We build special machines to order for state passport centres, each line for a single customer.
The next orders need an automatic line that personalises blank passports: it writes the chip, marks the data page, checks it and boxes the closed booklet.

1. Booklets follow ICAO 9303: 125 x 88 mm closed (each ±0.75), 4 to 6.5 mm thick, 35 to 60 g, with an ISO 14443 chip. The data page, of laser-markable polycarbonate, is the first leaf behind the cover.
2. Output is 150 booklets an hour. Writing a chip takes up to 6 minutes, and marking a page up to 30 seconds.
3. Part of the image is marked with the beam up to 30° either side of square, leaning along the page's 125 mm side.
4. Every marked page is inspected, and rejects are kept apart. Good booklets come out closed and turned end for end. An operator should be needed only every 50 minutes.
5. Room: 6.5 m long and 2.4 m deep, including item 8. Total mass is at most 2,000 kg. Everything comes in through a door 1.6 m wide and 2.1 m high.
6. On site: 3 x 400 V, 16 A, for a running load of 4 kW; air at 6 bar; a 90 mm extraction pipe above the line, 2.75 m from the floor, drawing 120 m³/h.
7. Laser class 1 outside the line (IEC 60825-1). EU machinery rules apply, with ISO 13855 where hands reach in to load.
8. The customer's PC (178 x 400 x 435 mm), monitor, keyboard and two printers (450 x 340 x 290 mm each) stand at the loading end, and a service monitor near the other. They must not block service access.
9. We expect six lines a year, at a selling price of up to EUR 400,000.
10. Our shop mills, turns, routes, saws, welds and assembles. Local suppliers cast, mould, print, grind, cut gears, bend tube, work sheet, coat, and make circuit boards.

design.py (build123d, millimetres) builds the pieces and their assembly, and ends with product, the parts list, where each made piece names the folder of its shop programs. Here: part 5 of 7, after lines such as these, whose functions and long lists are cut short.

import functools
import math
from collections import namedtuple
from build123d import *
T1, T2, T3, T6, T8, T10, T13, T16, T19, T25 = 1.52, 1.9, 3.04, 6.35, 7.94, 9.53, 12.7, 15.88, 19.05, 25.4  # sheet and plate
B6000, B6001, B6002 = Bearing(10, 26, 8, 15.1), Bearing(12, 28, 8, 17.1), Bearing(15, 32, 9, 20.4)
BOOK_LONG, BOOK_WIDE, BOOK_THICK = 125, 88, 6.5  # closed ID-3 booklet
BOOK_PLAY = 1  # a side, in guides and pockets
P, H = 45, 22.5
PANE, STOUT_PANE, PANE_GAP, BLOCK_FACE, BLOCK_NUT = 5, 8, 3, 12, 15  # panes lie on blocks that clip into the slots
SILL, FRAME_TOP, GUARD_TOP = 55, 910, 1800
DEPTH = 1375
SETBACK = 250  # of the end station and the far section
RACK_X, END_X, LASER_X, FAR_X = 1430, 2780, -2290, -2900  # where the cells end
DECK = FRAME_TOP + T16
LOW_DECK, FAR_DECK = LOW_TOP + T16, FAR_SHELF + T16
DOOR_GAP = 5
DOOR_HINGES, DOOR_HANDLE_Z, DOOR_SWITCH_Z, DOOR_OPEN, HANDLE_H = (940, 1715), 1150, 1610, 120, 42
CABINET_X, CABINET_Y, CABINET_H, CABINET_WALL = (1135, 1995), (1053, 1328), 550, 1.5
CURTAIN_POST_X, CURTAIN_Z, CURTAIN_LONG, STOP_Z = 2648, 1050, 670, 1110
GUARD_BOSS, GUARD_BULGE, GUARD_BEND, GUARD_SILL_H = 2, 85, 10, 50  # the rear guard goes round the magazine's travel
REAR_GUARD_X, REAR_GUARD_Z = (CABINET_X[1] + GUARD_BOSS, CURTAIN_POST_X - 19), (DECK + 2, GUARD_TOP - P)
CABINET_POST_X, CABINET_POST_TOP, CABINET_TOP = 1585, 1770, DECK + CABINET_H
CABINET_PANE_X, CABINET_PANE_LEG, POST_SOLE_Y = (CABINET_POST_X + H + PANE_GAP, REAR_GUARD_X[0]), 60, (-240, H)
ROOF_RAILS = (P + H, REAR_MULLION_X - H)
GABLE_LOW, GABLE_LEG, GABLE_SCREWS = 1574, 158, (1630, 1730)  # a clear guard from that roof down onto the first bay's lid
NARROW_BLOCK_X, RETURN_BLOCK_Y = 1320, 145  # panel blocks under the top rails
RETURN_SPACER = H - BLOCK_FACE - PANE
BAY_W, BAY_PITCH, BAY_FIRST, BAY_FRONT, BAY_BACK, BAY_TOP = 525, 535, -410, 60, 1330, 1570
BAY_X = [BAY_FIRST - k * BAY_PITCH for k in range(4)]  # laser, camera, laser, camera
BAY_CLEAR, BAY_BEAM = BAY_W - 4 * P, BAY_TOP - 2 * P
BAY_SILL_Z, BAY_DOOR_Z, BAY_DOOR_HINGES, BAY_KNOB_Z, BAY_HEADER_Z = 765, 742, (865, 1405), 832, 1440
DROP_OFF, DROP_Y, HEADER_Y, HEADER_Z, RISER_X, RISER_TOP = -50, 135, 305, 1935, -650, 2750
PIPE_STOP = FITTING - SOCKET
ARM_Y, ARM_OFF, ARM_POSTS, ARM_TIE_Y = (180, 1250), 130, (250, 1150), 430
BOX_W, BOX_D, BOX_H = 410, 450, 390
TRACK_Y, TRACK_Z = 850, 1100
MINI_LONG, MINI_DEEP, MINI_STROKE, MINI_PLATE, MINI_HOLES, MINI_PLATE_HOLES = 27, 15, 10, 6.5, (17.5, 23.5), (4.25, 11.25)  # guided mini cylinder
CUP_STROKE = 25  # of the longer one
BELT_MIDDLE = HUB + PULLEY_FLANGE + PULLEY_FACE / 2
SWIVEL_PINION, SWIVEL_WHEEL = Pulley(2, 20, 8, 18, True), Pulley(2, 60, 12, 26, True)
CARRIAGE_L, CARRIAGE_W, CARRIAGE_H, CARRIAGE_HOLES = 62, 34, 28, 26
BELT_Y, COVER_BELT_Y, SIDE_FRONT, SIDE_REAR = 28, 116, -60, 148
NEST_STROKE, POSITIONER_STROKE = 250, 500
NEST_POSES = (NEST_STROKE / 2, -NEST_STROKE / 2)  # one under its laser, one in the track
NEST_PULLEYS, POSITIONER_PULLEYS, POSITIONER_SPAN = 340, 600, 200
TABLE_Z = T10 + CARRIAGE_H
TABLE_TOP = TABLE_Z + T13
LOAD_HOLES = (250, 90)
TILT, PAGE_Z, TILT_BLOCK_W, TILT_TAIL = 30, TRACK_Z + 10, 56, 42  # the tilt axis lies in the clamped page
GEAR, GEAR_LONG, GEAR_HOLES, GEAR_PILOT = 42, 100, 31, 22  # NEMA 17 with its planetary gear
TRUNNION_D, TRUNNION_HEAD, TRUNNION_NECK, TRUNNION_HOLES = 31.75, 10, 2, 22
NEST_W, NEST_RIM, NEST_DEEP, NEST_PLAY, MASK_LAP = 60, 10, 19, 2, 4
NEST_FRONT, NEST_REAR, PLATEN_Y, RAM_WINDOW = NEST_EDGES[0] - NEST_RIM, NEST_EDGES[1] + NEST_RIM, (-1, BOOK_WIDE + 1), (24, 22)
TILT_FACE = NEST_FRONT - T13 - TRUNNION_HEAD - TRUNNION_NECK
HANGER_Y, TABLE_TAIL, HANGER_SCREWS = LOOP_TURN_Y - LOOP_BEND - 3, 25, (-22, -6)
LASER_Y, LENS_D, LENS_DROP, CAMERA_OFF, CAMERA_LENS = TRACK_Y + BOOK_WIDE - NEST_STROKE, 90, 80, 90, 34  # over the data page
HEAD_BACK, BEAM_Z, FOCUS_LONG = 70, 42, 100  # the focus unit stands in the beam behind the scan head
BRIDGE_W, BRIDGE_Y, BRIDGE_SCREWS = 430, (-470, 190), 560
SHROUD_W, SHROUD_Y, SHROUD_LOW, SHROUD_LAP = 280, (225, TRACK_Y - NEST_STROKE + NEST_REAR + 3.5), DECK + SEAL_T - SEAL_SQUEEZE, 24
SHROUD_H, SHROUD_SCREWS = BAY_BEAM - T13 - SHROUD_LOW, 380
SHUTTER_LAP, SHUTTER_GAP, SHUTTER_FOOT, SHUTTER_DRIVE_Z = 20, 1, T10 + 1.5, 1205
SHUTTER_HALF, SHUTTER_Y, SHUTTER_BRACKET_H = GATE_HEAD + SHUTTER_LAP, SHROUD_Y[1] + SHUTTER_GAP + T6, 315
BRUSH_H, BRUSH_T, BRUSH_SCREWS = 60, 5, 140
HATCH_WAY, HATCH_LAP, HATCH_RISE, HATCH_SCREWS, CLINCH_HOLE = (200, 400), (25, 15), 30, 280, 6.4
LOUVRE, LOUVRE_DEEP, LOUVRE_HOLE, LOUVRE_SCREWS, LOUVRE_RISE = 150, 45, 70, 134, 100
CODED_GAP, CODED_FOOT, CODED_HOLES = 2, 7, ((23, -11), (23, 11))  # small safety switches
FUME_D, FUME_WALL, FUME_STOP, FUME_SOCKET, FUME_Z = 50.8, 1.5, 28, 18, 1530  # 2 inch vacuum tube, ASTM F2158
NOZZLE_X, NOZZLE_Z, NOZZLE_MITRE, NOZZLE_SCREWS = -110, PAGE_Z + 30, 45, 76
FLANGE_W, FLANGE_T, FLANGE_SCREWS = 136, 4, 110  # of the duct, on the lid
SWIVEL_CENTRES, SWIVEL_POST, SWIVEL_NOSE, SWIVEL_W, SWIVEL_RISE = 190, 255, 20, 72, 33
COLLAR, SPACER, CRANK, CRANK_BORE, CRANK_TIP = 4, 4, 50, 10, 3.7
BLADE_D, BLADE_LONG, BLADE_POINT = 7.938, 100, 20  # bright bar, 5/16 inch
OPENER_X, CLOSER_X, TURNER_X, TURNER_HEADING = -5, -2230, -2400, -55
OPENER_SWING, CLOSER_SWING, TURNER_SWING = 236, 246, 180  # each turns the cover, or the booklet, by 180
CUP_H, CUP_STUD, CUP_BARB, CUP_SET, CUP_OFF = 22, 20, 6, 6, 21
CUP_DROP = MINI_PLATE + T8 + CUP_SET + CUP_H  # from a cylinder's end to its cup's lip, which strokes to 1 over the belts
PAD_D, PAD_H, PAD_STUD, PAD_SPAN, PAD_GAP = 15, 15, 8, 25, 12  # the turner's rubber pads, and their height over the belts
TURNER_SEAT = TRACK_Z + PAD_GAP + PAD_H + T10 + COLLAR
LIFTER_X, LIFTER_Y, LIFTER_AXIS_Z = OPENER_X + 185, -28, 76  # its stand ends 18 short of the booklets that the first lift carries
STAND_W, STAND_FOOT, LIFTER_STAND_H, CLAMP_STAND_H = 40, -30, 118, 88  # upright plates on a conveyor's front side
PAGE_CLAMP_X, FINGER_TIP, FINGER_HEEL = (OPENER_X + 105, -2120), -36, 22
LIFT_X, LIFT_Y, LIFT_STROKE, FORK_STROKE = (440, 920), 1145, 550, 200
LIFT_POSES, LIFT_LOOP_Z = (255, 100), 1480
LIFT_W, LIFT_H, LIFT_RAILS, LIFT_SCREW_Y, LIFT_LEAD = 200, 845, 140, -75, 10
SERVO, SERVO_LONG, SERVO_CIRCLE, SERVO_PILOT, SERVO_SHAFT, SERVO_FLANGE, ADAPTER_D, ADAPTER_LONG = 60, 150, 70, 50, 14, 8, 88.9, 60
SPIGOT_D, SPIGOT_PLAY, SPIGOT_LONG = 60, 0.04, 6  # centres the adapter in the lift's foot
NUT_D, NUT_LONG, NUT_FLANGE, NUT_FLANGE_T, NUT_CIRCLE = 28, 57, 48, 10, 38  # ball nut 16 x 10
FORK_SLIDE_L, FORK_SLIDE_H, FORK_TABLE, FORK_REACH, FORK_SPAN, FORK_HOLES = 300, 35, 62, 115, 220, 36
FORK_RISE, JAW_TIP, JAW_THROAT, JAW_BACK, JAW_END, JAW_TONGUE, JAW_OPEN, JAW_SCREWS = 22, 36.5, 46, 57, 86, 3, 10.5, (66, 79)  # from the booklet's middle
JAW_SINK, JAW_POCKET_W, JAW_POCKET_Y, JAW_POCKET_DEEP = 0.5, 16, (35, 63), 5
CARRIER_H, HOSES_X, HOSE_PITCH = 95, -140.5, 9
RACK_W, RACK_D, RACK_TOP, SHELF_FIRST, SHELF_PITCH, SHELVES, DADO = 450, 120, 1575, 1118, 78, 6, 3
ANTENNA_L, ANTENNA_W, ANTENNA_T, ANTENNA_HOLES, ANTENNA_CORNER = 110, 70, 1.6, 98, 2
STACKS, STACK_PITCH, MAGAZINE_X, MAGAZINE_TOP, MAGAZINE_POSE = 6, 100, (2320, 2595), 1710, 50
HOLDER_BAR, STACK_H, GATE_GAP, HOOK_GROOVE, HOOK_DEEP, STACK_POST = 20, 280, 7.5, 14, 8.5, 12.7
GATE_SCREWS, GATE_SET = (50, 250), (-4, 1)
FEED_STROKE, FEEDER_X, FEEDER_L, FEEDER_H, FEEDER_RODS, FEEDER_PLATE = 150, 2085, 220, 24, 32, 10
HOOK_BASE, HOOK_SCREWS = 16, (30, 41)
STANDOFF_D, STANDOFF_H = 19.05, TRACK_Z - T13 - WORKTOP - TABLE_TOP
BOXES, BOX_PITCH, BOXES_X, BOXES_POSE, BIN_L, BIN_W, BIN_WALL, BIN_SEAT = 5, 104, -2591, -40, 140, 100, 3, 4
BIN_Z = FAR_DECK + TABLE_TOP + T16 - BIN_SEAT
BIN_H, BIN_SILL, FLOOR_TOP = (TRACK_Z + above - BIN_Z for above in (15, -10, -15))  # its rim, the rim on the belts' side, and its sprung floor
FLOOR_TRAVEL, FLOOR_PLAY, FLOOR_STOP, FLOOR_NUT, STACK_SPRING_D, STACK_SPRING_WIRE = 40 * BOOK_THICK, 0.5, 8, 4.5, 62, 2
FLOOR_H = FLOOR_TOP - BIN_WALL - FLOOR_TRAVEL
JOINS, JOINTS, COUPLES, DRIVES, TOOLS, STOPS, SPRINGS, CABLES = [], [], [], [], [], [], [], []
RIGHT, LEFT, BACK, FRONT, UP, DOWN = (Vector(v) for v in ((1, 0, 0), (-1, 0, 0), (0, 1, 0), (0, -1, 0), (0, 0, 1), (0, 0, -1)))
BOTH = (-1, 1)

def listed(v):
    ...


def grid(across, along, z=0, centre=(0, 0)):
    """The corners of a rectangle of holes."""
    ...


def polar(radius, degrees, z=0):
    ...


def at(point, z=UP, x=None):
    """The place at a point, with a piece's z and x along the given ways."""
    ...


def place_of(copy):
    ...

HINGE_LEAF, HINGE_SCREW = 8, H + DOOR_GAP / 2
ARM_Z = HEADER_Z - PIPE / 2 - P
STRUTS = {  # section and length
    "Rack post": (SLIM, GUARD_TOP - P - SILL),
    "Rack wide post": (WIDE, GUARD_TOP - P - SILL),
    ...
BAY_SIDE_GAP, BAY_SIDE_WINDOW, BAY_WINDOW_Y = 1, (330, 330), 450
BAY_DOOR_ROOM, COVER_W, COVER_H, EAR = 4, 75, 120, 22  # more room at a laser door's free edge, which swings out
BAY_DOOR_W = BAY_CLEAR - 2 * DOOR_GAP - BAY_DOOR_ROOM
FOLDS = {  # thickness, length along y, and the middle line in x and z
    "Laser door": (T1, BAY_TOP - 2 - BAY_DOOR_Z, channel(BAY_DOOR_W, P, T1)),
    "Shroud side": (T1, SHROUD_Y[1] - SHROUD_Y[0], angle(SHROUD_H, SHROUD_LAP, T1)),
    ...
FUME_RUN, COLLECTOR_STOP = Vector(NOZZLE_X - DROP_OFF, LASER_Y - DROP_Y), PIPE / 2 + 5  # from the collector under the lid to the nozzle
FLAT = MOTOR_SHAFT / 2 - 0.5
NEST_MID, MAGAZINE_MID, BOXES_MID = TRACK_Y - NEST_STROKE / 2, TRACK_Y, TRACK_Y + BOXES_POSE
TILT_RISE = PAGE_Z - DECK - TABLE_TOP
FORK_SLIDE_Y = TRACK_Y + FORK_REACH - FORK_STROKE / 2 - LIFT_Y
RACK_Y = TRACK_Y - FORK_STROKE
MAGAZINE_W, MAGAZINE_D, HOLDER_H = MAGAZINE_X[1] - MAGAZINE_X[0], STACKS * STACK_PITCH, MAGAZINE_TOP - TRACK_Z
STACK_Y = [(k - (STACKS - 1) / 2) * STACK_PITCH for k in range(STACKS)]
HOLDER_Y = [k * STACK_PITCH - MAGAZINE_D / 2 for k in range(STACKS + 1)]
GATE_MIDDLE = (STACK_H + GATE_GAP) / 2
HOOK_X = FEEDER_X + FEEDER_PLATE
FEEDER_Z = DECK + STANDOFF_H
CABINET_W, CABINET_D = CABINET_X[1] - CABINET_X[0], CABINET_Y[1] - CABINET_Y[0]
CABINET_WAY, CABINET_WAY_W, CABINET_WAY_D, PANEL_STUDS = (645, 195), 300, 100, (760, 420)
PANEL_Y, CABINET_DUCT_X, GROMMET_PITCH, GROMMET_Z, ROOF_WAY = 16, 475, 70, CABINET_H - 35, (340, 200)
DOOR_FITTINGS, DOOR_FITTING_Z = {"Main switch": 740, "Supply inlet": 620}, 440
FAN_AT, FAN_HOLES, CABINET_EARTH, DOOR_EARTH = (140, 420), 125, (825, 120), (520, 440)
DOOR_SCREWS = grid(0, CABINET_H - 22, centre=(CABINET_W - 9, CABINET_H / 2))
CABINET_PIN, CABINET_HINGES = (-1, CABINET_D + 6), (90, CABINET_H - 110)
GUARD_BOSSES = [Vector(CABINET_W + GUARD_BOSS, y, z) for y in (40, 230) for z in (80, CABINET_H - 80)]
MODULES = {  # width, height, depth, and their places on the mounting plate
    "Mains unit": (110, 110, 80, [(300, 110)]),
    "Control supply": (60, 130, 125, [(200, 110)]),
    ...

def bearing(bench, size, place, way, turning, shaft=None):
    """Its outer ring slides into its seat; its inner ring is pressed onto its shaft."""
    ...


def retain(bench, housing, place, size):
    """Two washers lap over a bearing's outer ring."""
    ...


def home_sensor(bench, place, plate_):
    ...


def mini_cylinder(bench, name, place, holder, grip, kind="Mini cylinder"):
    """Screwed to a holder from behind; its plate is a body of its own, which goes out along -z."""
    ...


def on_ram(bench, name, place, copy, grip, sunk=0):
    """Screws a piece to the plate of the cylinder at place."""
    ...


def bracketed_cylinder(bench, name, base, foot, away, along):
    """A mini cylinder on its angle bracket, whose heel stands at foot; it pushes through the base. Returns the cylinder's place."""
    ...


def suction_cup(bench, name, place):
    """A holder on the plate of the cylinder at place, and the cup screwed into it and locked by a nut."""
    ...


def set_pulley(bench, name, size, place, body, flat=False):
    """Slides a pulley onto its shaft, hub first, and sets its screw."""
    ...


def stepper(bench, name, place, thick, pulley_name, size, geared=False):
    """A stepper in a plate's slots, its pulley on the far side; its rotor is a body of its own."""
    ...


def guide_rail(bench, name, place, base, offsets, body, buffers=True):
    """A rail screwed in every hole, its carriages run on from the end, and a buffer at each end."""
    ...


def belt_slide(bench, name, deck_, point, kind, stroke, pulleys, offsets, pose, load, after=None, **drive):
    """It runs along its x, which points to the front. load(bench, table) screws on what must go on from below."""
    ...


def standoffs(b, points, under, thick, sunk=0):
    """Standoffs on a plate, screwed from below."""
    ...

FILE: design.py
def box_tray(moving, table):
    def finish(bench):
        centre = Vector(BOXES_X, TRACK_Y, FAR_DECK + TABLE_TOP)
        tray = bench.put("Box tray", centre, body="boxes")
        bench.screws(6, 16, [centre + p for p in grid(LOAD_HOLES[1], 2 * BOX_PITCH, 5)], DOWN, [tray], table, sunk=T16 - BIN_SEAT - 5, body="boxes")
        for k in range(BOXES):
            name = f"box floor {k + 1}"
            b = bench.aside(f"box {k + 1}", Pos(BOXES_X, TRACK_Y + (k - 2) * BOX_PITCH, BIN_Z), "boxes")
            box = b.put("Reject box" if k == 0 else "Output box", (0, 0, 0))
            spring = b.put("Stack spring", (0, 0, BIN_WALL), UP, BIN_H)
            inside, point = b.aside("floor", body=name), Vector(BIN_WALL + FLOOR_PLAY - BIN_L / 2, 0, FLOOR_TOP - FLOOR_H + FLOOR_STOP)
            floor = inside.put("Box floor", (0, 0, FLOOR_TOP - FLOOR_H))
            inside.put("Stop nut M4", at(point + RIGHT * FLOOR_NUT, RIGHT, UP), DOWN, 20)
            b.fit(inside)
            stop, = b.screws(4, 12, [point], RIGHT, [floor], body=name)
            b.joint(name, "slide", (0, 0, FLOOR_TOP), DOWN, (0, FLOOR_TRAVEL))
            STOPS.extend({"joint": name, "at": end, "between": [copy, box]} for end, copy in ((0, stop), (FLOOR_TRAVEL, floor)))
            SPRINGS.append({"copy": spring, "from": ["boxes", b.point((0, 0, BIN_WALL))], "to": [name, b.point((0, 0, FLOOR_TOP - BIN_WALL))]})
            bench.fit(b)
            JOINS.append([box, tray, "rests"])
        TOOLS.append({"on": tray, "at": listed(centre + UP * T16), "payload_kg": 10})
    return finish


def magazine(moving, table):
    posts = standoffs(moving, grid(*LOAD_HOLES, TABLE_TOP), table, T13, T6)

    def finish(bench):
        b = bench.aside("stacks", Pos(MAGAZINE_X[0], MAGAZINE_MID - MAGAZINE_POSE, TRACK_Z), "magazine")
        floor, holders = b.put("Magazine floor", (0, 0, -T13)), []
        for y in HOLDER_Y:
            holders.append((b.put("Stack holder", at((0, y + T10 / 2, 0), FRONT)), y))
            b.screws(5, 20, grid(MAGAZINE_W - HOLDER_BAR, 0, -7, (MAGAZINE_W / 2, y)), UP, [floor], holders[-1][0], sunk=T13 - 7)
        for y in STACK_Y:
            foot = Vector(BOOK_LONG + BOOK_PLAY + STACK_POST / 2, y + 25)
            b.screws(5, 20, [foot + DOWN * 7], UP, [floor], b.put("Stack post", foot), sunk=T13 - 7)
        b.put("Stack gate", at((0, 0, GATE_MIDDLE), LEFT), LEFT)
        for holder, y in holders:
            b.screws(4, 12, [(-T3, y, z) for z in GATE_SCREWS], RIGHT, into=holder, kind="Button screw")
        bench.fit(b, UP, 100)
        for post in posts:
            bench.screws(6, 20, [place_of(post).position + UP * (STANDOFF_H + T6)], DOWN, [floor], post, sunk=T6, body="magazine")
        TOOLS.append({"on": floor, "at": b.point((BOOK_LONG / 2, 0, 0)), "payload_kg": 14})
    return finish


def feeder(line, deck_):
    posts = standoffs(line, [Vector(FEEDER_X - x, TRACK_Y, DECK) for x in (40, FEEDER_L - 30)], deck_, T16)
    b = line.in_place(Pos(FEEDER_X, TRACK_Y, FEEDER_Z))
    case, rods = b.put_unit(["Feed cylinder", "Feed cylinder rods"], (0, 0, 0), moving="feeder")
    for post in posts:
        line.screws(6, 35, [place_of(post).position + UP * (STANDOFF_H + FEEDER_H)], DOWN, [case], post)
    b.joint("feeder", "slide", (0, 0, FEEDER_H / 2), RIGHT, (0, FEED_STROKE))
    STOPS.extend({"joint": "feeder", "at": end, "between": [rods, case]} for end in (0, FEED_STROKE))
    DRIVES.append({"joint": "feeder", "by": [case, rods], "rated": 100, "peak": 121, "speed": 300})


def feed_hook(line):
    b = line.in_place(Pos(HOOK_X, TRACK_Y, FEEDER_Z), "feeder")
    hook = b.put("Feed hook", at((0, T10 / 2, 0), FRONT), UP, 150)
    b.screws(4, 25, [(HOOK_BASE, 0, z) for z in HOOK_SCREWS], LEFT, [hook])


def nest(line, number, x, deck_, pose):
    """It takes the open booklet out of the track to its laser, and tilts it there about a line in the page."""
    slide, tilt = f"nest slide {number}", f"nest tilt {number}"

    def load(moving, table):
        housing = moving.put("Tilt block", at((T25 - TILT_FACE, 0, TABLE_TOP + TILT_RISE), LEFT, FRONT))
        moving.screws(5, 20, grid(0, 36, TABLE_Z + 5.5, (T25 / 2 - TILT_FACE, 0)), UP, [table], housing, sunk=5.5)
        hanger = moving.put("Lead hanger", at((-HANGER_Y, 0, TABLE_Z), RIGHT), RIGHT, 20)
        moving.screws(4, 16, [(T6 - HANGER_Y, y, TABLE_Z + T13 / 2) for y in HANGER_SCREWS], LEFT, [hanger], table)
        return housing

    JOINS.append([line.put("Shroud seal", (x, 0, DECK)), deck_, "glue"])
    shut_in = {f"shutter {number}": FORK_STROKE} if pose > 0 else None
    housing = belt_slide(line, slide, deck_, (x, NEST_MID, DECK), "Nest", NEST_STROKE, NEST_PULLEYS, (0,), pose, load, shut_in, rated=63, peak=75, speed=400)
    b, face = line.in_place(Pos(x, NEST_MID - pose, PAGE_Z), slide), NEST_FRONT - T13
    case, output = b.put_unit(["Tilt motor case", "Tilt motor output"], at((0, TILT_FACE - T25, 0), BACK, UP), FRONT, 50, tilt)
    b.screws(3, 25, [(p.X, TILT_FACE - 5.4, p.Y) for p in grid(GEAR_HOLES, GEAR_HOLES)], FRONT, [housing], sunk=5.4)
    inners = [bearing(b, 6002, at((0, TILT_FACE - k * B6002.width, 0), BACK), BACK, tilt) for k in (2, 1)]
    retain(b, housing, at((0, TILT_FACE, 0), BACK), B6002)
    home_sensor(b, at((0, TILT_FACE, -TILT_TAIL - 9.5), BACK, UP), housing)
    cradle = b.aside(tilt, body=tilt)
    trunnion = cradle.put("Trunnion", at((0, TILT_FACE, 0), BACK, UP))
    arm = cradle.put("Nest arm", at((0, face, 0), BACK, LEFT), BACK, 20)
    cradle.screws(4, 16, [(s * TRUNNION_HOLES / 2, NEST_FRONT - 4.7, 0) for s in BOTH], FRONT, [arm], trunnion, sunk=4.7)
    bed = cradle.put("Nest", (0, 0, -T25), BACK, 20)
    cradle.screws(4, 20, [(s * (NEST_W / 2 - 8), face, -T25 / 2) for s in BOTH], BACK, [arm], bed)
    for k, y in enumerate(PLATEN_Y):
        name = f"platen {2 * number - 1 + k}"
        place = bracketed_cylinder(cradle, name, bed, Vector(0, y + sum(MINI_PLATE_HOLES) / 2, -T25), DOWN, BACK)
        on_ram(cradle, name, place, cradle.put("Platen", (0, y, place.position.Z + MINI_PLATE), body=name), T8, T8 - 4)
    b.fit(cradle, BACK, 40)
    JOINS.extend([inner, trunnion, "press"] for inner in inners)
    grub = Vector(0, face - TRUNNION_HEAD / 2, TRUNNION_D / 2)
    b.hole(trunnion, "tapped", 4, grub, DOWN, 10)
    b.put("Set screw M4x12, thread lock", (0, grub.Y, FLAT + 12), UP, 20, tilt)
    b.joint(tilt, "hinge", (0, 0, 0), BACK, (-TILT, TILT), **({"after": {slide: NEST_STROKE / 2 - pose}} if pose < NEST_STROKE / 2 else {}))
    DRIVES.append({"joint": tilt, "by": [case, output], "rated": 3, "peak": 8, "speed": 90})
    TOOLS.append({"on": bed, "at": b.point((0, BOOK_WIDE / 2, 0)), "payload_kg": 0.06})
    return b, tilt, bed


def finish_nest(b, tilt, bed):
    """Its mask reaches over the conveyors, and goes on after them."""
    rims = [(x, y, T1) for x in (-12, 12) for y in (NEST_FRONT + NEST_RIM / 2, NEST_REAR - NEST_RIM / 2)]
    b.screws(4, 8, rims, DOWN, [b.put("Page mask", (0, BOOK_WIDE / 2, 0), body=tilt)], bed, kind="Button screw", body=tilt)


def swivel(line, name, place, arm_name, heading, span):
    """A shaft along z on two bearings, driven 3:1 by a stepper; heading is where its arm points at rest."""
    b = line.aside(name, place)
    plate_ = b.put("Swivel plate", (0, 0, 0))
    inners = [bearing(b, 6001, (0, 0, T19 - k * B6001.width), UP, name) for k in (2, 1)]
    retain(b, plate_, Location((0, 0, T19), 45), B6001)
    home_sensor(b, at((CRANK + BLADE_D / 2 + 9.5, 0, T19), UP, LEFT), plate_)
    shaft = b.put("Swivel shaft", (0, 0, T19), UP, 60, name)
    JOINS.extend([inner, shaft, "press"] for inner in inners)
    seat = T19 - 2 * B6001.width - SPACER
    b.put("Bearing spacer", (0, 0, seat), DOWN, 30, name)
    wheel = set_pulley(b, "Swivel wheel", SWIVEL_WHEEL, at((0, 0, seat), DOWN, BACK), name)
    by, pinion = stepper(b, name + " motor", at((SWIVEL_CENTRES, 0, T19), DOWN, BACK), T19, "Swivel pinion", SWIVEL_PINION)
    band = b.put_belt("Swivel belt", (0, 0, seat - BELT_MIDDLE))
    way, low = polar(1, heading), T19 + COLLAR
    arm = b.put(arm_name, at((0, 0, low), UP, way), UP, 20, name)
    middle = UP * (low + T10 / 2)
    flank = UP.cross(way)
    b.hole(arm, "tapped", 4, middle + flank * 12, -flank, 5)
    b.put("Set screw M4x6, thread lock", at(middle + flank * 11, flank, UP), flank, 12, name)
    if arm_name == "Blade crank":
        b.screws(4, 16, [way * CRANK + UP * low], UP, [arm], b.put("Page blade", way * CRANK + UP * (low + T10), UP, 20, name), kind="Button screw", body=name)
    else:
        points = [way * s * PAD_SPAN / 2 + UP * (low + T10) for s in BOTH]
        for point in points:
            b.hole(arm, "tapped", 4, point, DOWN, PAD_STUD)
        b.put_all("Turner pad", points, UP, 20, name)
    b.joint(name, "hinge", (0, 0, T19), UP, span)
    COUPLES.append({"follows": name + " motor", "drive": name, "between": [pinion, wheel], "belt": band})
    DRIVES.append({"joint": name, "by": by, "rated": 1, "peak": 3.6, "speed": 180})
    return b, plate_


def page_swivel(line, name, x, heading, span):
    axis = Vector(x, TRACK_Y + BOOK_WIDE / 2, TRACK_Z + SWIVEL_RISE)
    points = [axis + BACK * SWIVEL_POST + UP * z for z in (-H, H)]
    line.slot_nuts(8, points, RIGHT, UP)
    b, plate_ = swivel(line, name, at(axis, RIGHT, BACK), "Blade crank", heading, span)
    line.fit(b, UP, 150)
    line.slot_screws(8, points, RIGHT, T19, [plate_])


def track_stand(line, name, x, side, tall, fill):
    """An upright plate on a conveyor's front side, with what fill(bench, stand) screws to it; z = 0 is on the belts."""
    b, face = line.aside(f"{name.lower()} {x:.0f}", Pos(x, TRACK_Y, TRACK_Z)), SIDE_FRONT - T13
    stand = b.put(name, at((0, face, STAND_FOOT + tall / 2), FRONT))
    fill(b, stand)
    line.fit(b, UP, 100)
    line.screws(5, 16, [b.point(p) for p in grid(STAND_W - 16, 0, STAND_FOOT + 10, (0, face - T6))], BACK, [stand], side)


def cover_lifter(line, side):
    """Its cup comes down on the cover and lifts it by 20; it then goes with the belts until the blade's point is under it.
    The opened booklet is run back, its cover from under the blade to under a rail; then the blade returns, and turns the data page in the same way."""
    name, cup, face = "cover lifter", "lifter cup", SIDE_FRONT - T13
    nose = -MINI_LONG / 2

    def fill(b, stand):
        place = at((nose, face, LIFTER_AXIS_Z), RIGHT, UP)
        mini_cylinder(b, name, place, stand, T6)
        head, back = b.aside("head", body=name), nose - MINI_PLATE - T8
        slide = head.put("Lifter slide", at((back, 0, 0), RIGHT))
        cylinder = at((back, LIFTER_Y, 1 + CUP_STROKE + CUP_DROP), UP, FRONT)
        mini_cylinder(head, cup, cylinder, slide, T8, "Cup cylinder")
        suction_cup(head, cup, cylinder)
        b.fit(head, LEFT, 20)
        on_ram(b, name, place, slide, T8)

    track_stand(line, "Lifter stand", LIFTER_X + CUP_OFF + T8 + MINI_PLATE - nose, side, LIFTER_STAND_H, fill)


def page_clamp(line, name, x, side):
    def fill(b, stand):
        place = at((0, SIDE_FRONT - T13, FINGER_HEEL + MINI_PLATE), UP, LEFT)
        mini_cylinder(b, name, place, stand, T6)
        on_ram(b, name, place, b.put("Page finger", at((-T10 / 2, 0, 0), RIGHT), BACK, 30, name), 8)

    track_stand(line, "Clamp stand", x, side, CLAMP_STAND_H, fill)


def turner(line, post):
    """The booklet stops with its middle under the shaft; the turntable clamps it shut against the pads, which turn it: 32 N give 0.2 N m."""
    b, plate_ = swivel(line, "turner", at((TURNER_X, TRACK_Y, TURNER_SEAT + T19), DOWN, polar(1, TURNER_HEADING)), "Turner arm", TURNER_HEADING, (-TURNER_SWING, 0))
    line.fit(b, UP, 150)
    line.screws(8, 35, [b.point((SWIVEL_POST, y, 0)) for y in (-H, H)], DOWN, [plate_], post)


def lift(line, number, x, deck_, pose):
    """Its z = 0 is the top of its foot; the rails lie on the column's face at y = 0."""
    name, screw_body, fork_body = f"lift {number}", f"lift screw {number}", f"fork {number}"
    b = line.aside(name, Pos(x, LIFT_Y, DECK + T25))
    lip = TRACK_Z + pose - DECK - T25
    beam_z = lip + FORK_RISE + T6 + FORK_SLIDE_H
    carriage_z = beam_z - CARRIER_H / 2
    foot = b.put("Lift foot", (0, 0, -T25))
    post = b.strut("Lift post", (0, T13 + P, 0), UP, wide=BACK)
    b.stand(post, foot, T25, sunk=9)
    points = [Vector(0, T13, z) for z in (60, LIFT_H / 2, LIFT_H - 60)]
    b.slot_nuts(8, points, FRONT, UP)
    column = b.put("Lift column", at((0, T13, 0), FRONT), FRONT)
    b.slot_screws(8, points, FRONT, T13, [column])
    b.screws(6, 25, grid(LIFT_W - 40, 0, -T13, (0, T13 / 2)), UP, [foot], column, sunk=T25 - T13)
    for s in BOTH:
        (carriage,), ends = guide_rail(b, "Lift rail", at((s * LIFT_RAILS / 2, 0, carriage_z - pose + LIFT_STROKE / 2), FRONT, UP), column, [pose - LIFT_STROKE / 2], name)
    carrier = b.put("Lift carrier", at((0, -CARRIAGE_H, beam_z - CARRIER_H), FRONT), FRONT, body=name)
    b.screws(4, 12, [(p.X, -CARRIAGE_H - 7.5, p.Y) for s in BOTH for p in grid(CARRIAGE_HOLES, CARRIAGE_HOLES, centre=(s * LIFT_RAILS / 2, carriage_z))], BACK, [carrier], sunk=T13 - 7.5, body=name)
    axis = Vector(0, LIFT_SCREW_Y)
    inners = [bearing(b, 6001, axis + DOWN * k * B6001.width, UP, screw_body) for k in (2, 1)]
    retain(b, foot, Pos(axis), B6001)
    hanger = b.put("Hose hanger", at((0, T13 + T6, LIFT_LOOP_Z - DECK - T25), FRONT), BACK, 30)
    b.screws(4, 16, [(10 - LIFT_W / 2, T13 + T6, LIFT_LOOP_Z - DECK - T25 + z) for z in (-9, 9)], FRONT, [hanger], column)

    arm = b.aside("arm", body=name)
    spindle, ball_nut = arm.step([arm.copy("Ball screw", axis, screw_body), arm.copy("Ball nut", axis + UP * beam_z)], UP, 100)
    beam = arm.put("Lift beam", (0, 0, beam_z), UP, LIFT_H)
    arm.screws(5, 20, [axis + polar(NUT_CIRCLE / 2, a, beam_z - NUT_FLANGE_T) for a in (45, 135, 225, 315)], UP, [ball_nut], beam)
    table_y = TRACK_Y + FORK_REACH - LIFT_Y
    cylinder, table = arm.step([arm.copy("Fork cylinder", at((0, FORK_SLIDE_Y, beam_z), DOWN, FRONT)), arm.copy("Fork cylinder table", at((0, table_y, beam_z), DOWN, FRONT), fork_body)], DOWN, 50)
    arm.screws(4, 30, grid(34, FORK_SLIDE_L - 19, beam_z - 22, (0, FORK_SLIDE_Y)), UP, [cylinder], beam, sunk=6)
    hand, track, jaws = arm.aside("fork", body=fork_body), TRACK_Y - LIFT_Y, []
    fork = hand.put("Fork", (0, table_y, lip + FORK_RISE))
    for k, side in enumerate((-FORK_SPAN / 2, FORK_SPAN / 2)):
        jaws.append(hand.put("Spine jaw", at((side - T10 / 2, track, lip), RIGHT), FRONT, 40))
        hand.screws(4, 16, [(side, track + y, lip + FORK_RISE + T6) for y in JAW_SCREWS], DOWN, [fork], jaws[-1], kind="Button screw")
        mini_cylinder(hand, f"clamp {2 * number - 1 + k}", Pos(side, track + JAW_THROAT, lip + JAW_OPEN + MINI_PLATE), jaws[-1], JAW_BACK - JAW_THROAT)
    arm.fit(hand, DOWN, 50)
    arm.screws(4, 12, grid(FORK_HOLES, FORK_HOLES, lip + FORK_RISE, (0, table_y)), UP, [fork], body=fork_body)
    arm.joint(fork_body, "slide", (0, table_y, beam_z - FORK_SLIDE_H), FRONT, (0, FORK_STROKE))
    b.fit(arm, UP, 100)
    b.screws(6, 25, grid(90, 0, beam_z + T13, (0, -CARRIAGE_H - T13 / 2)), DOWN, [beam], carrier, body=name)
    JOINS.extend([inner, spindle, "press"] for inner in inners)

    crown = b.aside("head")
    head = crown.put("Lift head", at((0, 0, LIFT_H + T13), DOWN))
    bearing(crown, 6000, axis + UP * LIFT_H, DOWN, screw_body, spindle)
    retain(crown, head, at(axis + UP * LIFT_H, DOWN), B6000)
    b.fit(crown, UP, 30)
    b.screws(6, 25, grid(64, 0, LIFT_H + T13, (0, T13 / 2)), DOWN, [head], column)  # tightened with the nut run up to the top
    low = -2 * B6001.width - SPACER
    b.put("Bearing spacer", axis + UP * low, DOWN, 40, screw_body)
    b.put("Screw nut, thread lock", axis + UP * (low - 6), DOWN, 40, screw_body)
    face = -T25 - ADAPTER_LONG
    coupling = b.put("Coupling", axis + UP * (face + 17), DOWN, 30, screw_body)
    adapter = b.put("Servo adapter", axis + UP * face, DOWN, 80)
    b.hole(foot, "pilot", SPIGOT_D, axis + DOWN * T25, UP, SPIGOT_LONG + 0.5)
    for z in (22, 43):  # for the key of the coupling's clamp screws
        b.hole(adapter, "pilot", 10, axis + UP * (face + z) + FRONT * ADAPTER_D / 2, BACK, ADAPTER_D / 2)
    case, rotor = b.put_unit(["Servo case", "Servo rotor"], axis + UP * face, DOWN, 50, screw_body)
    b.screws(5, 80, [axis + polar(SERVO_CIRCLE / 2, a, face - SERVO_FLANGE) for a in (45, 135, 225, 315)], UP, [case, adapter], foot)
    JOINS.extend([coupling, shaft, "clamp"] for shaft in (spindle, rotor))
    line.fit(b, UP, 300)
    line.screws(8, 40, [b.point((s * (LIFT_W / 2 - 15), y, 0)) for s in BOTH for y in (-70, 85)], DOWN, [foot], deck_)
    span = (-pose, LIFT_STROKE - pose)
    b.joint(name, "slide", (0, -CARRIAGE_H, carriage_z), UP, span)
    b.joint(screw_body, "hinge", axis, UP)
    STOPS.extend({"joint": name, "at": end, "between": [carriage, buffer]} for end, buffer in zip(span, ends))
    STOPS.extend({"joint": fork_body, "at": end, "between": [table, cylinder]} for end in (0, FORK_STROKE))
    COUPLES.append({"follows": screw_body, "drive": name, "ratio": -360 / LIFT_LEAD, "between": [spindle, ball_nut], "unit": True})
    DRIVES.append({"joint": name, "by": [case, rotor], "rated": 730, "peak": 2150, "speed": 500, "brake": True})
    DRIVES.append({"joint": fork_body, "by": [cylinder, table], "rated": 50, "peak": 68, "speed": 400})
    TOOLS.append({"on": jaws[0], "at": arm.point((-FORK_SPAN / 2, track + JAW_TIP + 4, lip - JAW_SINK)), "payload_kg": 0.12})  # two booklets

def rack(line, number, x, deck_):
    b = line.aside(f"rack {number}", Pos(x, RACK_Y, 0))
    sole = b.put("Rack end plate", (0, 0, DECK))
    sides = [b.put("Rack side", at((s * RACK_W / 2, 0, DECK + T10), LEFT * s, FRONT * s)) for s in BOTH]
    for k in range(SHELVES):
        z, tier = SHELF_FIRST + k * SHELF_PITCH - T19, b.aside(f"shelf {k + 1}")
        shelf = tier.put("Rack shelf", (0, 0, z))
        for centre in grid(FORK_SPAN, 0, z):
            board = tier.put("Antenna board", at(centre, DOWN), DOWN)
            tier.screws(3, 8, grid(ANTENNA_HOLES, 0, z - ANTENNA_T, (centre.X, 0)), UP, [board], shelf)
        b.fit(tier, FRONT, RACK_D + 10)
        for side, s in zip(sides, BOTH):
            b.screws(5, 20, [(s * RACK_W / 2, 0, z + T19 / 2)], LEFT * s, [side], shelf)
    crown = b.put("Rack end plate", at((0, 0, RACK_TOP), DOWN))
    for side, s in zip(sides, BOTH):
        for end, z, way in ((sole, DECK + 4.5, UP), (crown, RACK_TOP - 4.5, DOWN)):
            b.screws(4, 16, grid(0, RACK_D - 30, z, (s * (RACK_W - T10) / 2, 0)), way, [end], side, sunk=4.5)
    line.fit(b, UP, 100)
    line.screws(6, 20, [b.point(p) for p in grid(RACK_W - 80, 0, DECK + T10)], DOWN, [sole], deck_)


def coded_unit(bench, name, face, out, away, sheet, thick):
    """A housing's safety switch or its key, bolted to a sheet; away points from its sensing face to its screws."""
    place = at(face, out, away)
    unit = bench.put(name, place, out, 30)
    points = [Plane(place).from_local_coords((*p, -thick)) for p in CODED_HOLES]
    bench.bolts(4, 16, points, out, thick + CODED_FOOT, [sheet, unit], "Stop nut M4", kind="Button screw")


def shroud_hatch(box, wall, centre):
    """Four thumb screws hold it, and a safety switch proves it. The air for the nozzle comes in through its louvre."""
    b, edge = box.in_place(at(centre, FRONT)), -HATCH_WAY[1] / 2 - HATCH_LAP[1]
    points = grid(HATCH_WAY[0] + HATCH_LAP[0], HATCH_SCREWS)
    for point, clinch_nut in zip(points, b.put_all("Clinch nut M5", [at(p + DOWN * T1, DOWN) for p in points], DOWN, 10)):
        b.hole(wall, "pilot", CLINCH_HOLE, point, DOWN, T1)
        JOINS.append([clinch_nut, wall, "press"])
    coded_unit(b, "Housing switch", (0, edge - CODED_GAP, 0), UP, FRONT, wall, T1)
    leaf = b.aside("hatch")
    hatch = leaf.put("Shroud hatch", (0, 0, 0))
    leaf.put("Dark louvre", (0, LOUVRE_RISE, T2))
    leaf.screws(4, 10, grid(LOUVRE_SCREWS, LOUVRE_SCREWS, centre=(0, LOUVRE_RISE)), UP, [hatch], kind="Button screw")
    coded_unit(leaf, "Housing key", (0, edge, T2), UP, BACK, hatch, T2)
    b.fit(leaf, UP, 30)
    b.screws(5, 8, [p + UP * T2 for p in points], DOWN, [hatch], kind="Thumb screw")


def shroud(b, x, bridge):
    """Four walls round the beam, from the bridge down into the seal on the deck."""
    middle, top, heights = SHROUD_LOW + SHROUD_H / 2, BAY_BEAM - T13, (SHROUD_LOW + 40, SHROUD_LOW + SHROUD_H / 2, SHROUD_LOW + SHROUD_H - 40)
    box, sides = b.aside("shroud"), []
    front = box.put("Shroud front", at((x, SHROUD_Y[0], middle), FRONT))
    shroud_hatch(box, front, (x, SHROUD_Y[0], middle + HATCH_RISE))
    back = box.aside("rear")
    rear = back.put("Shroud rear", at((x, SHROUD_Y[1], middle), BACK, LEFT))
    coded_unit(back, "Housing switch", (x + SHUTTER_HALF + CODED_GAP, SHROUD_Y[1], SHUTTER_DRIVE_Z), BACK, RIGHT, rear, T1)
    box.fit(back)
    ends = ((front, SHROUD_Y[0] + SHROUD_LAP - 9), (rear, SHROUD_Y[1] - SHROUD_LAP + 9))
    for s in BOTH:
        sides.append(box.put("Shroud side", at((x + s * SHROUD_W / 2, sum(SHROUD_Y) / 2, middle), LEFT * s, DOWN), RIGHT * s, 30))
        for end, y in ends:
            box.bolts(4, 10, [(x + s * (SHROUD_W / 2 + T1), y, z) for z in heights], LEFT * s, 2 * T1, [sides[-1], end], "Stop nut M4", kind="Button screw")
    b.fit(box, DOWN, 100)
    for side, s in zip(sides, BOTH):
        b.screws(5, 12, grid(0, SHROUD_SCREWS, top - T1, (x + s * (SHROUD_W / 2 + SHROUD_LAP - 9), sum(SHROUD_Y) / 2)), UP, [side], bridge)


def shutter(head, number, x, bridge):
    """A rodless cylinder lowers it behind the nest; the laser is enabled only while its key stands at the switch. Without air it falls shut."""
    name, inside, top = f"shutter {number}", NEST_POSES[number - 1] > 0, BAY_BEAM - T13
    pose, base, middle = 0 if inside else FORK_STROKE, SHUTTER_Y + FORK_SLIDE_H, SHUTTER_DRIVE_Z + FORK_STROKE / 2
    b = head.aside(name, Pos(x, 0, 0))
    bracket = b.put("Shutter bracket", at((0, base + T13, top - SHUTTER_BRACKET_H / 2), FRONT))
    cylinder, table = b.step([b.copy("Fork cylinder", at((0, base, middle), FRONT, UP)), b.copy("Fork cylinder table", at((0, base, SHUTTER_DRIVE_Z + pose), FRONT, UP), name)], FRONT, 50)
    b.screws(4, 30, [(p.X, base - 22, p.Y) for p in grid(34, FORK_SLIDE_L - 19, centre=(0, middle))], BACK, [cylinder], bracket, sunk=6)
    leaf, level = b.aside("leaf", at((0, SHUTTER_Y, DECK + pose), FRONT), name), SHUTTER_DRIVE_Z - DECK
    sheet = leaf.put("Shutter", (0, 0, 0))
    leaf.screws(4, 10, grid(BRUSH_SCREWS, 0, -BRUSH_T, (0, BRUSH_H - 10)), UP, [leaf.put("Shutter brush", (0, 0, 0), DOWN, 20)], sheet, kind="Button screw")
    key = leaf.put("Housing key", at((SHUTTER_HALF, level, 0), DOWN, LEFT), DOWN, 30)
    leaf.screws(4, 12, [(SHUTTER_HALF - along, level + y, -CODED_FOOT) for along, y in CODED_HOLES], UP, [key], sheet, kind="Button screw")
    b.fit(leaf, FRONT, 40)
    points = [(p.X, SHUTTER_Y - T6 + 2.5, p.Y) for p in grid(FORK_HOLES, FORK_HOLES, centre=(0, SHUTTER_DRIVE_Z + pose))]
    b.screws(4, 12, points, BACK, [sheet], sunk=2.5, kind="Button screw", body=name)
    head.fit(b, DOWN, 350)
    head.screws(5, 20, grid(30, 0, BAY_BEAM - 5.5, (x, base + T13 / 2)), DOWN, [bridge], bracket, sunk=5.5)
    span = (-pose, FORK_STROKE - pose)
    b.joint(name, "slide", (0, SHUTTER_Y, SHUTTER_DRIVE_Z + pose), UP, span, **({} if inside else {"after": {f"nest slide {number}": NEST_STROKE}}))
    STOPS.extend({"joint": name, "at": end, "between": [table, cylinder]} for end in span)
    DRIVES.append({"joint": name, "by": [cylinder, table], "rated": 50, "peak": 68, "speed": 400})


def fume_nozzle(head, x, bridge):
    b = head.aside("nozzle", Pos(x + NOZZLE_X, LASER_Y, 0))
    tube, flange = b.put("Fume nozzle", (0, 0, NOZZLE_Z)), b.put("Nozzle flange", (0, 0, BAY_BEAM))
    JOINS.append([flange, tube, "weld"])  # TIG, from below
    head.fit(b, UP, 500)
    head.screws(4, 12, grid(0, NOZZLE_SCREWS, BAY_BEAM + T3, (x + NOZZLE_X, LASER_Y)), DOWN, [flange], bridge)


def fume_run(cover, x, sheet):
    """The duct's flange on a lid and, under it, the pipe whose elbow slips over the nozzle as the lid goes on. Returns the flange."""
    centre, way = Vector(x + DROP_OFF, DROP_Y), FUME_RUN.normalized()
    flange = cover.put("Duct flange", centre + UP * (BAY_TOP + T3))
    collector = cover.put("Fume collector", centre + UP * BAY_TOP, DOWN)
    cover.bolts(4, 20, [centre + p for p in grid(FLANGE_SCREWS, FLANGE_SCREWS, BAY_TOP + T3 + FLANGE_T)], DOWN, T3 + 2 * FLANGE_T, [flange, sheet, collector], "Stop nut M4", kind="Button screw")
    run = cover.put("Fume pipe", at(centre + UP * FUME_Z + way * COLLECTOR_STOP, way, UP), way, 40)
    elbow = cover.put("Fume elbow", at(centre + UP * FUME_Z + FUME_RUN, DOWN, -way), way, 40)
    JOINS.extend([[run, collector, "glue"], [elbow, run, "glue"]])  # polyurethane adhesive; solvent cement
    return flange


def bay_head(line, k, bay):
    x, laser, b = BAY_X[k], k % 2 == 0, line.aside(f"head {k + 1}")
    beams = [b.strut("Bay beam", (x + s * (BAY_W / 2 - P), BAY_FRONT, BAY_TOP - P), BACK, UP) for s in BOTH]
    for y in (BAY_BACK - H,) if laser else (BAY_FRONT + H, BAY_BACK - H):
        b.between("Bay tie", (x - BAY_CLEAR / 2, y, BAY_TOP - P), RIGHT, *beams, UP, UP)
    for beam in beams:
        b.cap(beam, high=False)
    sides = [(panel, b.panel_blocks("Bay side panel", centre, out, top=beam), out) for (panel, centre, out), beam in zip(bay.get("sides", ()), beams)]
    y, under = (LASER_Y if laser else TRACK_Y + BOOK_WIDE / 2), BAY_BEAM - T13
    bridge = b.mount(["Laser bridge" if laser else "Camera bridge"], (x, y, under), grid(BAY_CLEAR + P, BRIDGE_SCREWS * laser, BAY_BEAM, (x, y + sum(BRIDGE_Y) / 2 * laser)), DOWN, BACK, T13, 8)
    camera = b.put("Camera", (x, y - CAMERA_OFF * laser, BAY_BEAM))
    b.screws(4, 16, grid(54, 0, BAY_BEAM + 6, (x, y - CAMERA_OFF * laser)), DOWN, [camera], bridge)
    if laser:
        head = b.put("Scan head", (x, y, BAY_BEAM))
        b.screws(5, 20, grid(128, 76, BAY_BEAM + 8, (x, y + 10)), DOWN, [head], bridge)
        shroud(b, x, bridge)
        shutter(b, k // 2 + 1, x, bridge)
        focus = b.put("Focus unit", (x, y + HEAD_BACK, BAY_BEAM))
        b.screws(5, 20, grid(100, 60, BAY_BEAM + 8, (x, y + HEAD_BACK + FOCUS_LONG / 2)), DOWN, [focus], bridge)
        fume_nozzle(b, x, bridge)
    line.fit(b, UP, 600 if laser else 300)
    for side, beam in enumerate(beams):
        for wall in ("front", "rear"):
            line.butt(bay[wall][side], beam, cores=[1, 3])
    for panel, points, out in sides:
        line.screws(6, 16, points, -out, [panel], kind="Button screw", fit="loose")
        line.detour(out * 40, UP * 600)
    cover = line.aside(f"lid {k + 1}")
    sheet, posts = cover.put("Laser lid" if laser else "Camera lid", (x, 0, BAY_TOP)), []
    if laser:
        bay["flange"] = fume_run(cover, x, sheet)
    if k in (1, 2):
        posts = [cover.strut("Duct post", (x + ARM_OFF, y, BAY_TOP + T3), UP) for y in ARM_POSTS]
        bay["arm"] = cover.strut("Duct arm", (x + ARM_OFF, ARM_Y[0], ARM_Z + H), BACK, UP)
        cover.cap(bay["arm"], high=False)
    for post in posts:
        cover.stand(post, sheet, T3)
        cover.butt(post, bay["arm"])
    points = grid(BAY_W - P, 800, BAY_TOP, (x, (BAY_FRONT + BAY_BACK) / 2))
    line.slot_nuts(6, points, UP, BACK)
    line.fit(cover)
    line.slot_screws(6, points, UP, T3, [sheet])


def ducts(line, bays):
    line.between("Duct tie", (BAY_X[2] + ARM_OFF + H, ARM_TIE_Y, ARM_Z + H), RIGHT, bays[2]["arm"], bays[1]["arm"], UP)
    b, tee_at = line.aside("ducts"), Vector(RISER_X, HEADER_Y, HEADER_Z)

    def cement(name, place, way, to):
        copy = b.put(name, place, way, 40)
        JOINS.append([copy, to, "glue"])  # solvent cement
        return copy

    tee = b.put("Duct tee", tee_at)
    cement("Duct riser", tee_at + UP * PIPE_STOP, UP, tee)
    for k, name, way in ((0, "Duct link", RIGHT), (2, "Duct header", LEFT)):
        corner, top = Vector(BAY_X[k] + DROP_OFF, HEADER_Y, HEADER_Z), Vector(BAY_X[k] + DROP_OFF, DROP_Y, HEADER_Z)
        last = cement(name, at(tee_at + way * PIPE_STOP, way), way, tee)
        last = cement("Duct elbow", at(corner, FRONT, -way), way, last)
        last = cement("Duct nipple", at(corner + FRONT * PIPE_STOP, FRONT), FRONT, last)
        last = cement("Duct elbow", at(top, DOWN, BACK), FRONT, last)
        JOINS.append([cement("Duct drop", at(top + DOWN * PIPE_STOP, DOWN), DOWN, last), bays[k]["flange"], "glue"])
    line.fit(b)


def cabinet(line, rack_deck, end_deck):
    b = line.aside("cabinet", Pos(CABINET_X[0], CABINET_Y[0], DECK))
    case = b.put("Cabinet", (0, 0, 0))
    duct = b.put("Upright trunking", at((CABINET_DUCT_X, 0, 200), FRONT), FRONT)
    b.screws(5, 8, [(CABINET_DUCT_X, CABINET_WALL, z) for z in (50, 350)], FRONT, [case], kind="Button screw")
    box = b.put("Reader box", (0, 0, CABINET_H))
    b.screws(6, 16, grid(300, 0, CABINET_H - CABINET_WALL, (BOX_W / 2, 150)), UP, [case])
    mast = Vector(BOX_W - 60, 60, CABINET_H + BOX_H)
    tower = b.put_unit([f"Signal tower {part}" for part in ("stem", "red lamp", "amber lamp", "green lamp", "buzzer")], mast)
    b.screws(4, 12, [mast + p for p in grid(44, 0, 5)], DOWN, tower[:1])
    upright = b.aside("post", Pos(CABINET_POST_X - CABINET_X[0], CABINET_D - H, CABINET_H))
    sole, post = upright.put("Post sole", (0, 0, 0)), upright.strut("Cabinet post", (0, 0, T16), UP)
    upright.stand(post, sole, T16, sunk=9)
    b.fit(upright)
    b.screws(6, 16, grid(25, 180, CABINET_H - CABINET_WALL, (CABINET_POST_X - CABINET_X[0], CABINET_D - H + POST_SOLE_Y[0] + 105)), UP, [case], sole)
    line.fit(b, BACK, 500)
    for x, deck_ in ((40, rack_deck), (CABINET_W - 40, end_deck)):
        line.screws(6, 16, [b.point((x, y, CABINET_WALL)) for y in (60, 220)], DOWN, [case], deck_)
    panel = line.aside("electrics", b.place * at((CABINET_W / 2, PANEL_Y, CABINET_H / 2), BACK, LEFT))
    sheet = panel.put("Mounting plate", (0, 0, 0))
    for name, (_, height, _, places) in MODULES.items():
        for x, y in places:
            panel.screws(4, 10, grid(0, height + 18, T6 + 3, (x, y)), DOWN, [panel.put(name, (x, y, T6))], sheet, kind="Button screw")
    line.fit(panel, BACK, 300)
    points = [panel.point(p) for p in grid(*PANEL_STUDS, T6)]
    line.screws(6, 16, points, FRONT, [sheet], fit="loose")
    back = line.aside("cabinet door", b.place)
    door = back.put("Cabinet door", (0, 0, 0))
    for name, x in DOOR_FITTINGS.items():
        back.put(name, at((x, CABINET_D, DOOR_FITTING_Z), BACK), BACK)
        back.screws(5, 12, grid(60, 0, DOOR_FITTING_Z, (x, CABINET_D - 2)), BACK, [door])
    back.put("Filter fan", at((FAN_AT[0], CABINET_D, FAN_AT[1]), BACK), BACK)
    back.screws(4, 12, [(p.X, CABINET_D - 2, p.Y) for p in grid(FAN_HOLES, FAN_HOLES, centre=FAN_AT)], BACK, [door], kind="Button screw")
    line.fit(back, BACK)
    line.detour(RIGHT * 10, BACK * 100)
    for z in CABINET_HINGES:  # it is a fixed guard, which swings on these pins once its two screws are out
        JOINS.append([line.put("Hinge pin", b.point((*CABINET_PIN, z - 22.5)), UP, 50), case, "press"])
    line.screws(5, 12, [b.point((p.X, CABINET_D, p.Y)) for p in DOOR_SCREWS], FRONT, [door])
    return post


# ---------------------------------------------------------------- guards
def hang(line, door, name, pin, heights, way, fasten):
    """Hangs a door on two hinges; way points from their pin across the door."""
    frame_points, leaves = [], []
    for z in heights:
        point = Vector(pin[0], pin[1], z)
        moving = door.put("Hinge door leaf", at(point, UP * way.X, way), FRONT, 30)
        fasten(point + way * HINGE_SCREW, moving)
        fixed = door.put("Hinge frame leaf", at(point, UP * way.X, way), FRONT, 30, "frame")
        JOINS.append([door.put("Hinge pin", point + Vector(0, -HINGE_LEAF, -22.5), UP, 50, "frame"), fixed, "press"])
        frame_points.append(point - way * HINGE_SCREW)
        leaves.append((fixed, moving))
    line.slot_nuts(6, frame_points, FRONT, UP)
    line.fit(door, FRONT, 80)
    for point, (fixed, _) in zip(frame_points, leaves):
        line.slot_screws(6, [point], FRONT, HINGE_LEAF, [fixed])
    line.joint(name, "hinge", (pin[0], pin[1] - HINGE_LEAF, heights[0]), DOWN * way.X, (0, DOOR_OPEN))
    STOPS.append({"joint": name, "at": DOOR_OPEN, "between": list(reversed(leaves[0]))})


def framed_door(line, name, post, low, hinges, switch_z):
    """A glazed door between a post at x = 0 and another, with its handle and its interlock."""
    prefix = {"rack door": "Door", "output door": "Output door"}[name]
    width, height, left = STRUTS[prefix + " rail"][1] + 2 * P, STRUTS[prefix + " stile"][1], P + DOOR_GAP
    b = line.aside(name, body=name)
    stiles = [b.strut(prefix + " stile", (x, H, low), UP) for x in (left + H, left + width - H)]
    bottom, top = (b.between(prefix + " rail", (left + P, H, z), RIGHT, *stiles, FRONT) for z in (low + H, low + height - H))
    b.glaze(prefix + " pane", (left + width / 2, H, low + height / 2), FRONT, left=stiles[0], right=stiles[1], top=top, bottom=bottom)
    handle, key = (Vector(left + width - H, 0, z) for z in (DOOR_HANDLE_Z, switch_z))
    b.mount(["Door handle"], at(handle, FRONT), [handle + UP * z for z in (-60, 60)], FRONT, UP, 7)
    strike = b.mount(["Door key"], at(key, FRONT), [key], FRONT, UP, 7)
    b.slot_nuts(6, [(left + H, 0, z) for z in hinges], FRONT, UP)
    hang(line, b, name, (P + DOOR_GAP / 2, 0), hinges, RIGHT, lambda point, leaf: b.slot_screws(6, [point], FRONT, HINGE_LEAF, [leaf]))
    switch = key + RIGHT * (P + DOOR_GAP)
    line.mount(["Door switch"], at(switch, FRONT), [switch + UP * z for z in (-42, 42)], FRONT, UP, 7)
    STOPS.append({"joint": name, "at": 0, "between": [strike, post]})


def laser_door(line, number, x, sill):
    name = f"laser door {number}"
    switch = Vector(x - BAY_CLEAR / 2, BAY_FRONT + P + H, 1100)
    line.mount(["Door switch"], at(switch, RIGHT), [switch + UP * z for z in (-42, 42)], RIGHT, UP, 7)
    b = line.aside(name, body=name)
    sheet = b.put("Laser door", at((x + BAY_DOOR_ROOM / 2, BAY_FRONT, BAY_DOOR_Z + FOLDS["Laser door"][1] / 2), FRONT))
    b.put("Door knob", at((x, BAY_FRONT, BAY_KNOB_Z), FRONT), FRONT)
    b.screws(6, 16, [(x, BAY_FRONT + T1, BAY_KNOB_Z)], FRONT, [sheet])
    edge = Vector(x + (BAY_DOOR_ROOM - BAY_DOOR_W) / 2, BAY_FRONT + 18, switch.Z)
    key = b.put("Door key", at(edge + RIGHT * T1, RIGHT, BACK), RIGHT, 30)
    b.bolts(6, 16, [edge], RIGHT, T1 + 7, [sheet, key], "Nut M6", kind="Button screw")

    def fasten(point, leaf):
        b.bolts(6, 16, [point + FRONT * HINGE_LEAF], BACK, HINGE_LEAF + T1, [leaf, sheet], "Nut M6")

    hang(line, b, name, (x + BAY_CLEAR / 2 - DOOR_GAP / 2, BAY_FRONT), BAY_DOOR_HINGES, LEFT, fasten)
    STOPS.append({"joint": name, "at": 0, "between": [sheet, sill]})


def bay_side(line, x, out, posts):
    """A laser bay's side panel comes down over the track, onto both its posts; its top is screwed to the head later."""
    centre = Vector(x, (BAY_FRONT + BAY_BACK) / 2, (DECK + BAY_BEAM) / 2) + out * (BAY_W / 2 - H)
    points = line.panel_blocks("Bay side panel", centre, out, **dict(zip(("left", "right"), posts[::round(out.X)])))
    b, face = line.aside(f"bay side {centre.X:.0f}"), centre + out * BLOCK_FACE
    panel = b.put("Bay side panel", at(face + LEFT * T2 * (out.X < 0), RIGHT))
    middle = Vector(face.X, BAY_WINDOW_Y, face.Z)
    window = b.put("Laser window", at(middle, -out, BACK), -out, 30)
    b.bolts(4, 12, [middle - out * PANE + Vector(0, p.X, p.Y) for p in grid(BAY_SIDE_WINDOW[0] + 14, BAY_SIDE_WINDOW[1] + 14)], out, PANE + T2, [window, panel], "Stop nut M4", kind="Button screw", fit="loose")
    line.fit(b, UP, 600)
    line.screws(6, 16, points, -out, [panel], kind="Button screw", fit="loose")
    return panel, centre, out


def rear_guard(line, cabinet_post):
    # It goes round the magazine's travel, from the cabinet's side to the curtain post, and a sill closes it below
    middle = sum(REAR_GUARD_X) / 2
    line.mount(["Guard sill"], at((middle, DEPTH + GUARD_BULGE / 2, DECK), UP, BACK), [(middle + x, DEPTH, FRAME_TOP - H) for x in (-240, 0, 240)], BACK, RIGHT, T2, kind="Button screw")
    points = [(CURTAIN_POST_X, DEPTH, z) for z in (1040, 1370, 1700)]
    guard = line.mount_pane("Rear guard pane", at((middle, DEPTH + GUARD_BULGE, sum(REAR_GUARD_Z) / 2), BACK, RIGHT), BACK, 450, points, BACK, UP)
    corner = Vector(CABINET_X[0] + STOUT_PANE, CABINET_Y[0], DECK)
    line.screws(6, 16, line.pane_washers([corner + p for p in GUARD_BOSSES], RIGHT), LEFT, [guard], kind="Button screw", fit="loose")
    level = (CABINET_TOP + CABINET_POST_TOP) / 2  # a second pane carries the fence on over the cabinet
    point = line.panel_block(Vector(CABINET_POST_X + H, CABINET_Y[1] - H, level), RIGHT, BACK, cabinet_post, STOUT_PANE)
    upper = line.put("Cabinet pane", at((sum(CABINET_PANE_X) / 2, point.Y, level), BACK, LEFT), BACK, 200)
    line.screws(6, 16, [point], FRONT, [upper], kind="Button screw", fit="loose")
    points = [Vector(REAR_GUARD_X[0], point.Y - CABINET_PANE_LEG + 20, level + z) for z in (-90, 90)]
    line.screws(6, 25, line.pane_washers([p + LEFT * STOUT_PANE for p in points], LEFT), RIGHT, [upper, guard], kind="Button screw")
    line.put_all("Nut M6", [at(p, RIGHT) for p in line.pane_washers([p + RIGHT * STOUT_PANE for p in points], RIGHT)], RIGHT, 10)


def rack_roof(line):
    # With the gable over the first bay's lid, it shuts the lifts in from above and from the left
    points = [(0, y, z) for y in (H, DEPTH - H) for z in GABLE_SCREWS]
    line.mount_pane("Gable pane", at((0, DEPTH / 2, (GABLE_LOW + GUARD_TOP + STOUT_PANE) / 2), RIGHT, UP), UP, 250, points, LEFT, UP)
    points = [(x, y, GUARD_TOP) for x in ROOF_RAILS for y in (2 * P, DEPTH / 2, DEPTH - 2 * P)]
    line.mount_pane("Rack roof", (0, 0, GUARD_TOP), UP, 60, points, UP, BACK)


def return_pane(line, guard_post, top_rail):
    """It lies on the rack cell's post; its other edge and its top are screwed from inside, through spacers, to three blocks."""
    middle, heights = (DECK + GUARD_TOP - P) / 2, (-250, 250)
    inner = [line.panel_block(Vector(RACK_X + H, SETBACK, middle + z), FRONT, LEFT, guard_post, 0) for z in heights]
    inner.append(line.panel_block(Vector(RACK_X + H, RETURN_BLOCK_Y, GUARD_TOP - P), DOWN, LEFT, top_rail, 0))
    outer = [(RACK_X, H, middle + z) for z in heights]
    sheet = line.mount_pane("Return pane", at((RACK_X, SETBACK / 2, middle), RIGHT), FRONT, SETBACK, outer, RIGHT, UP, PANE)
    line.put_all("Pane spacer", [at(p, LEFT) for p in inner], FRONT, 30)
    line.screws(6, 25, [p + LEFT * (RETURN_SPACER + PANE) for p in inner], RIGHT, [sheet], kind="Button screw", fit="loose")
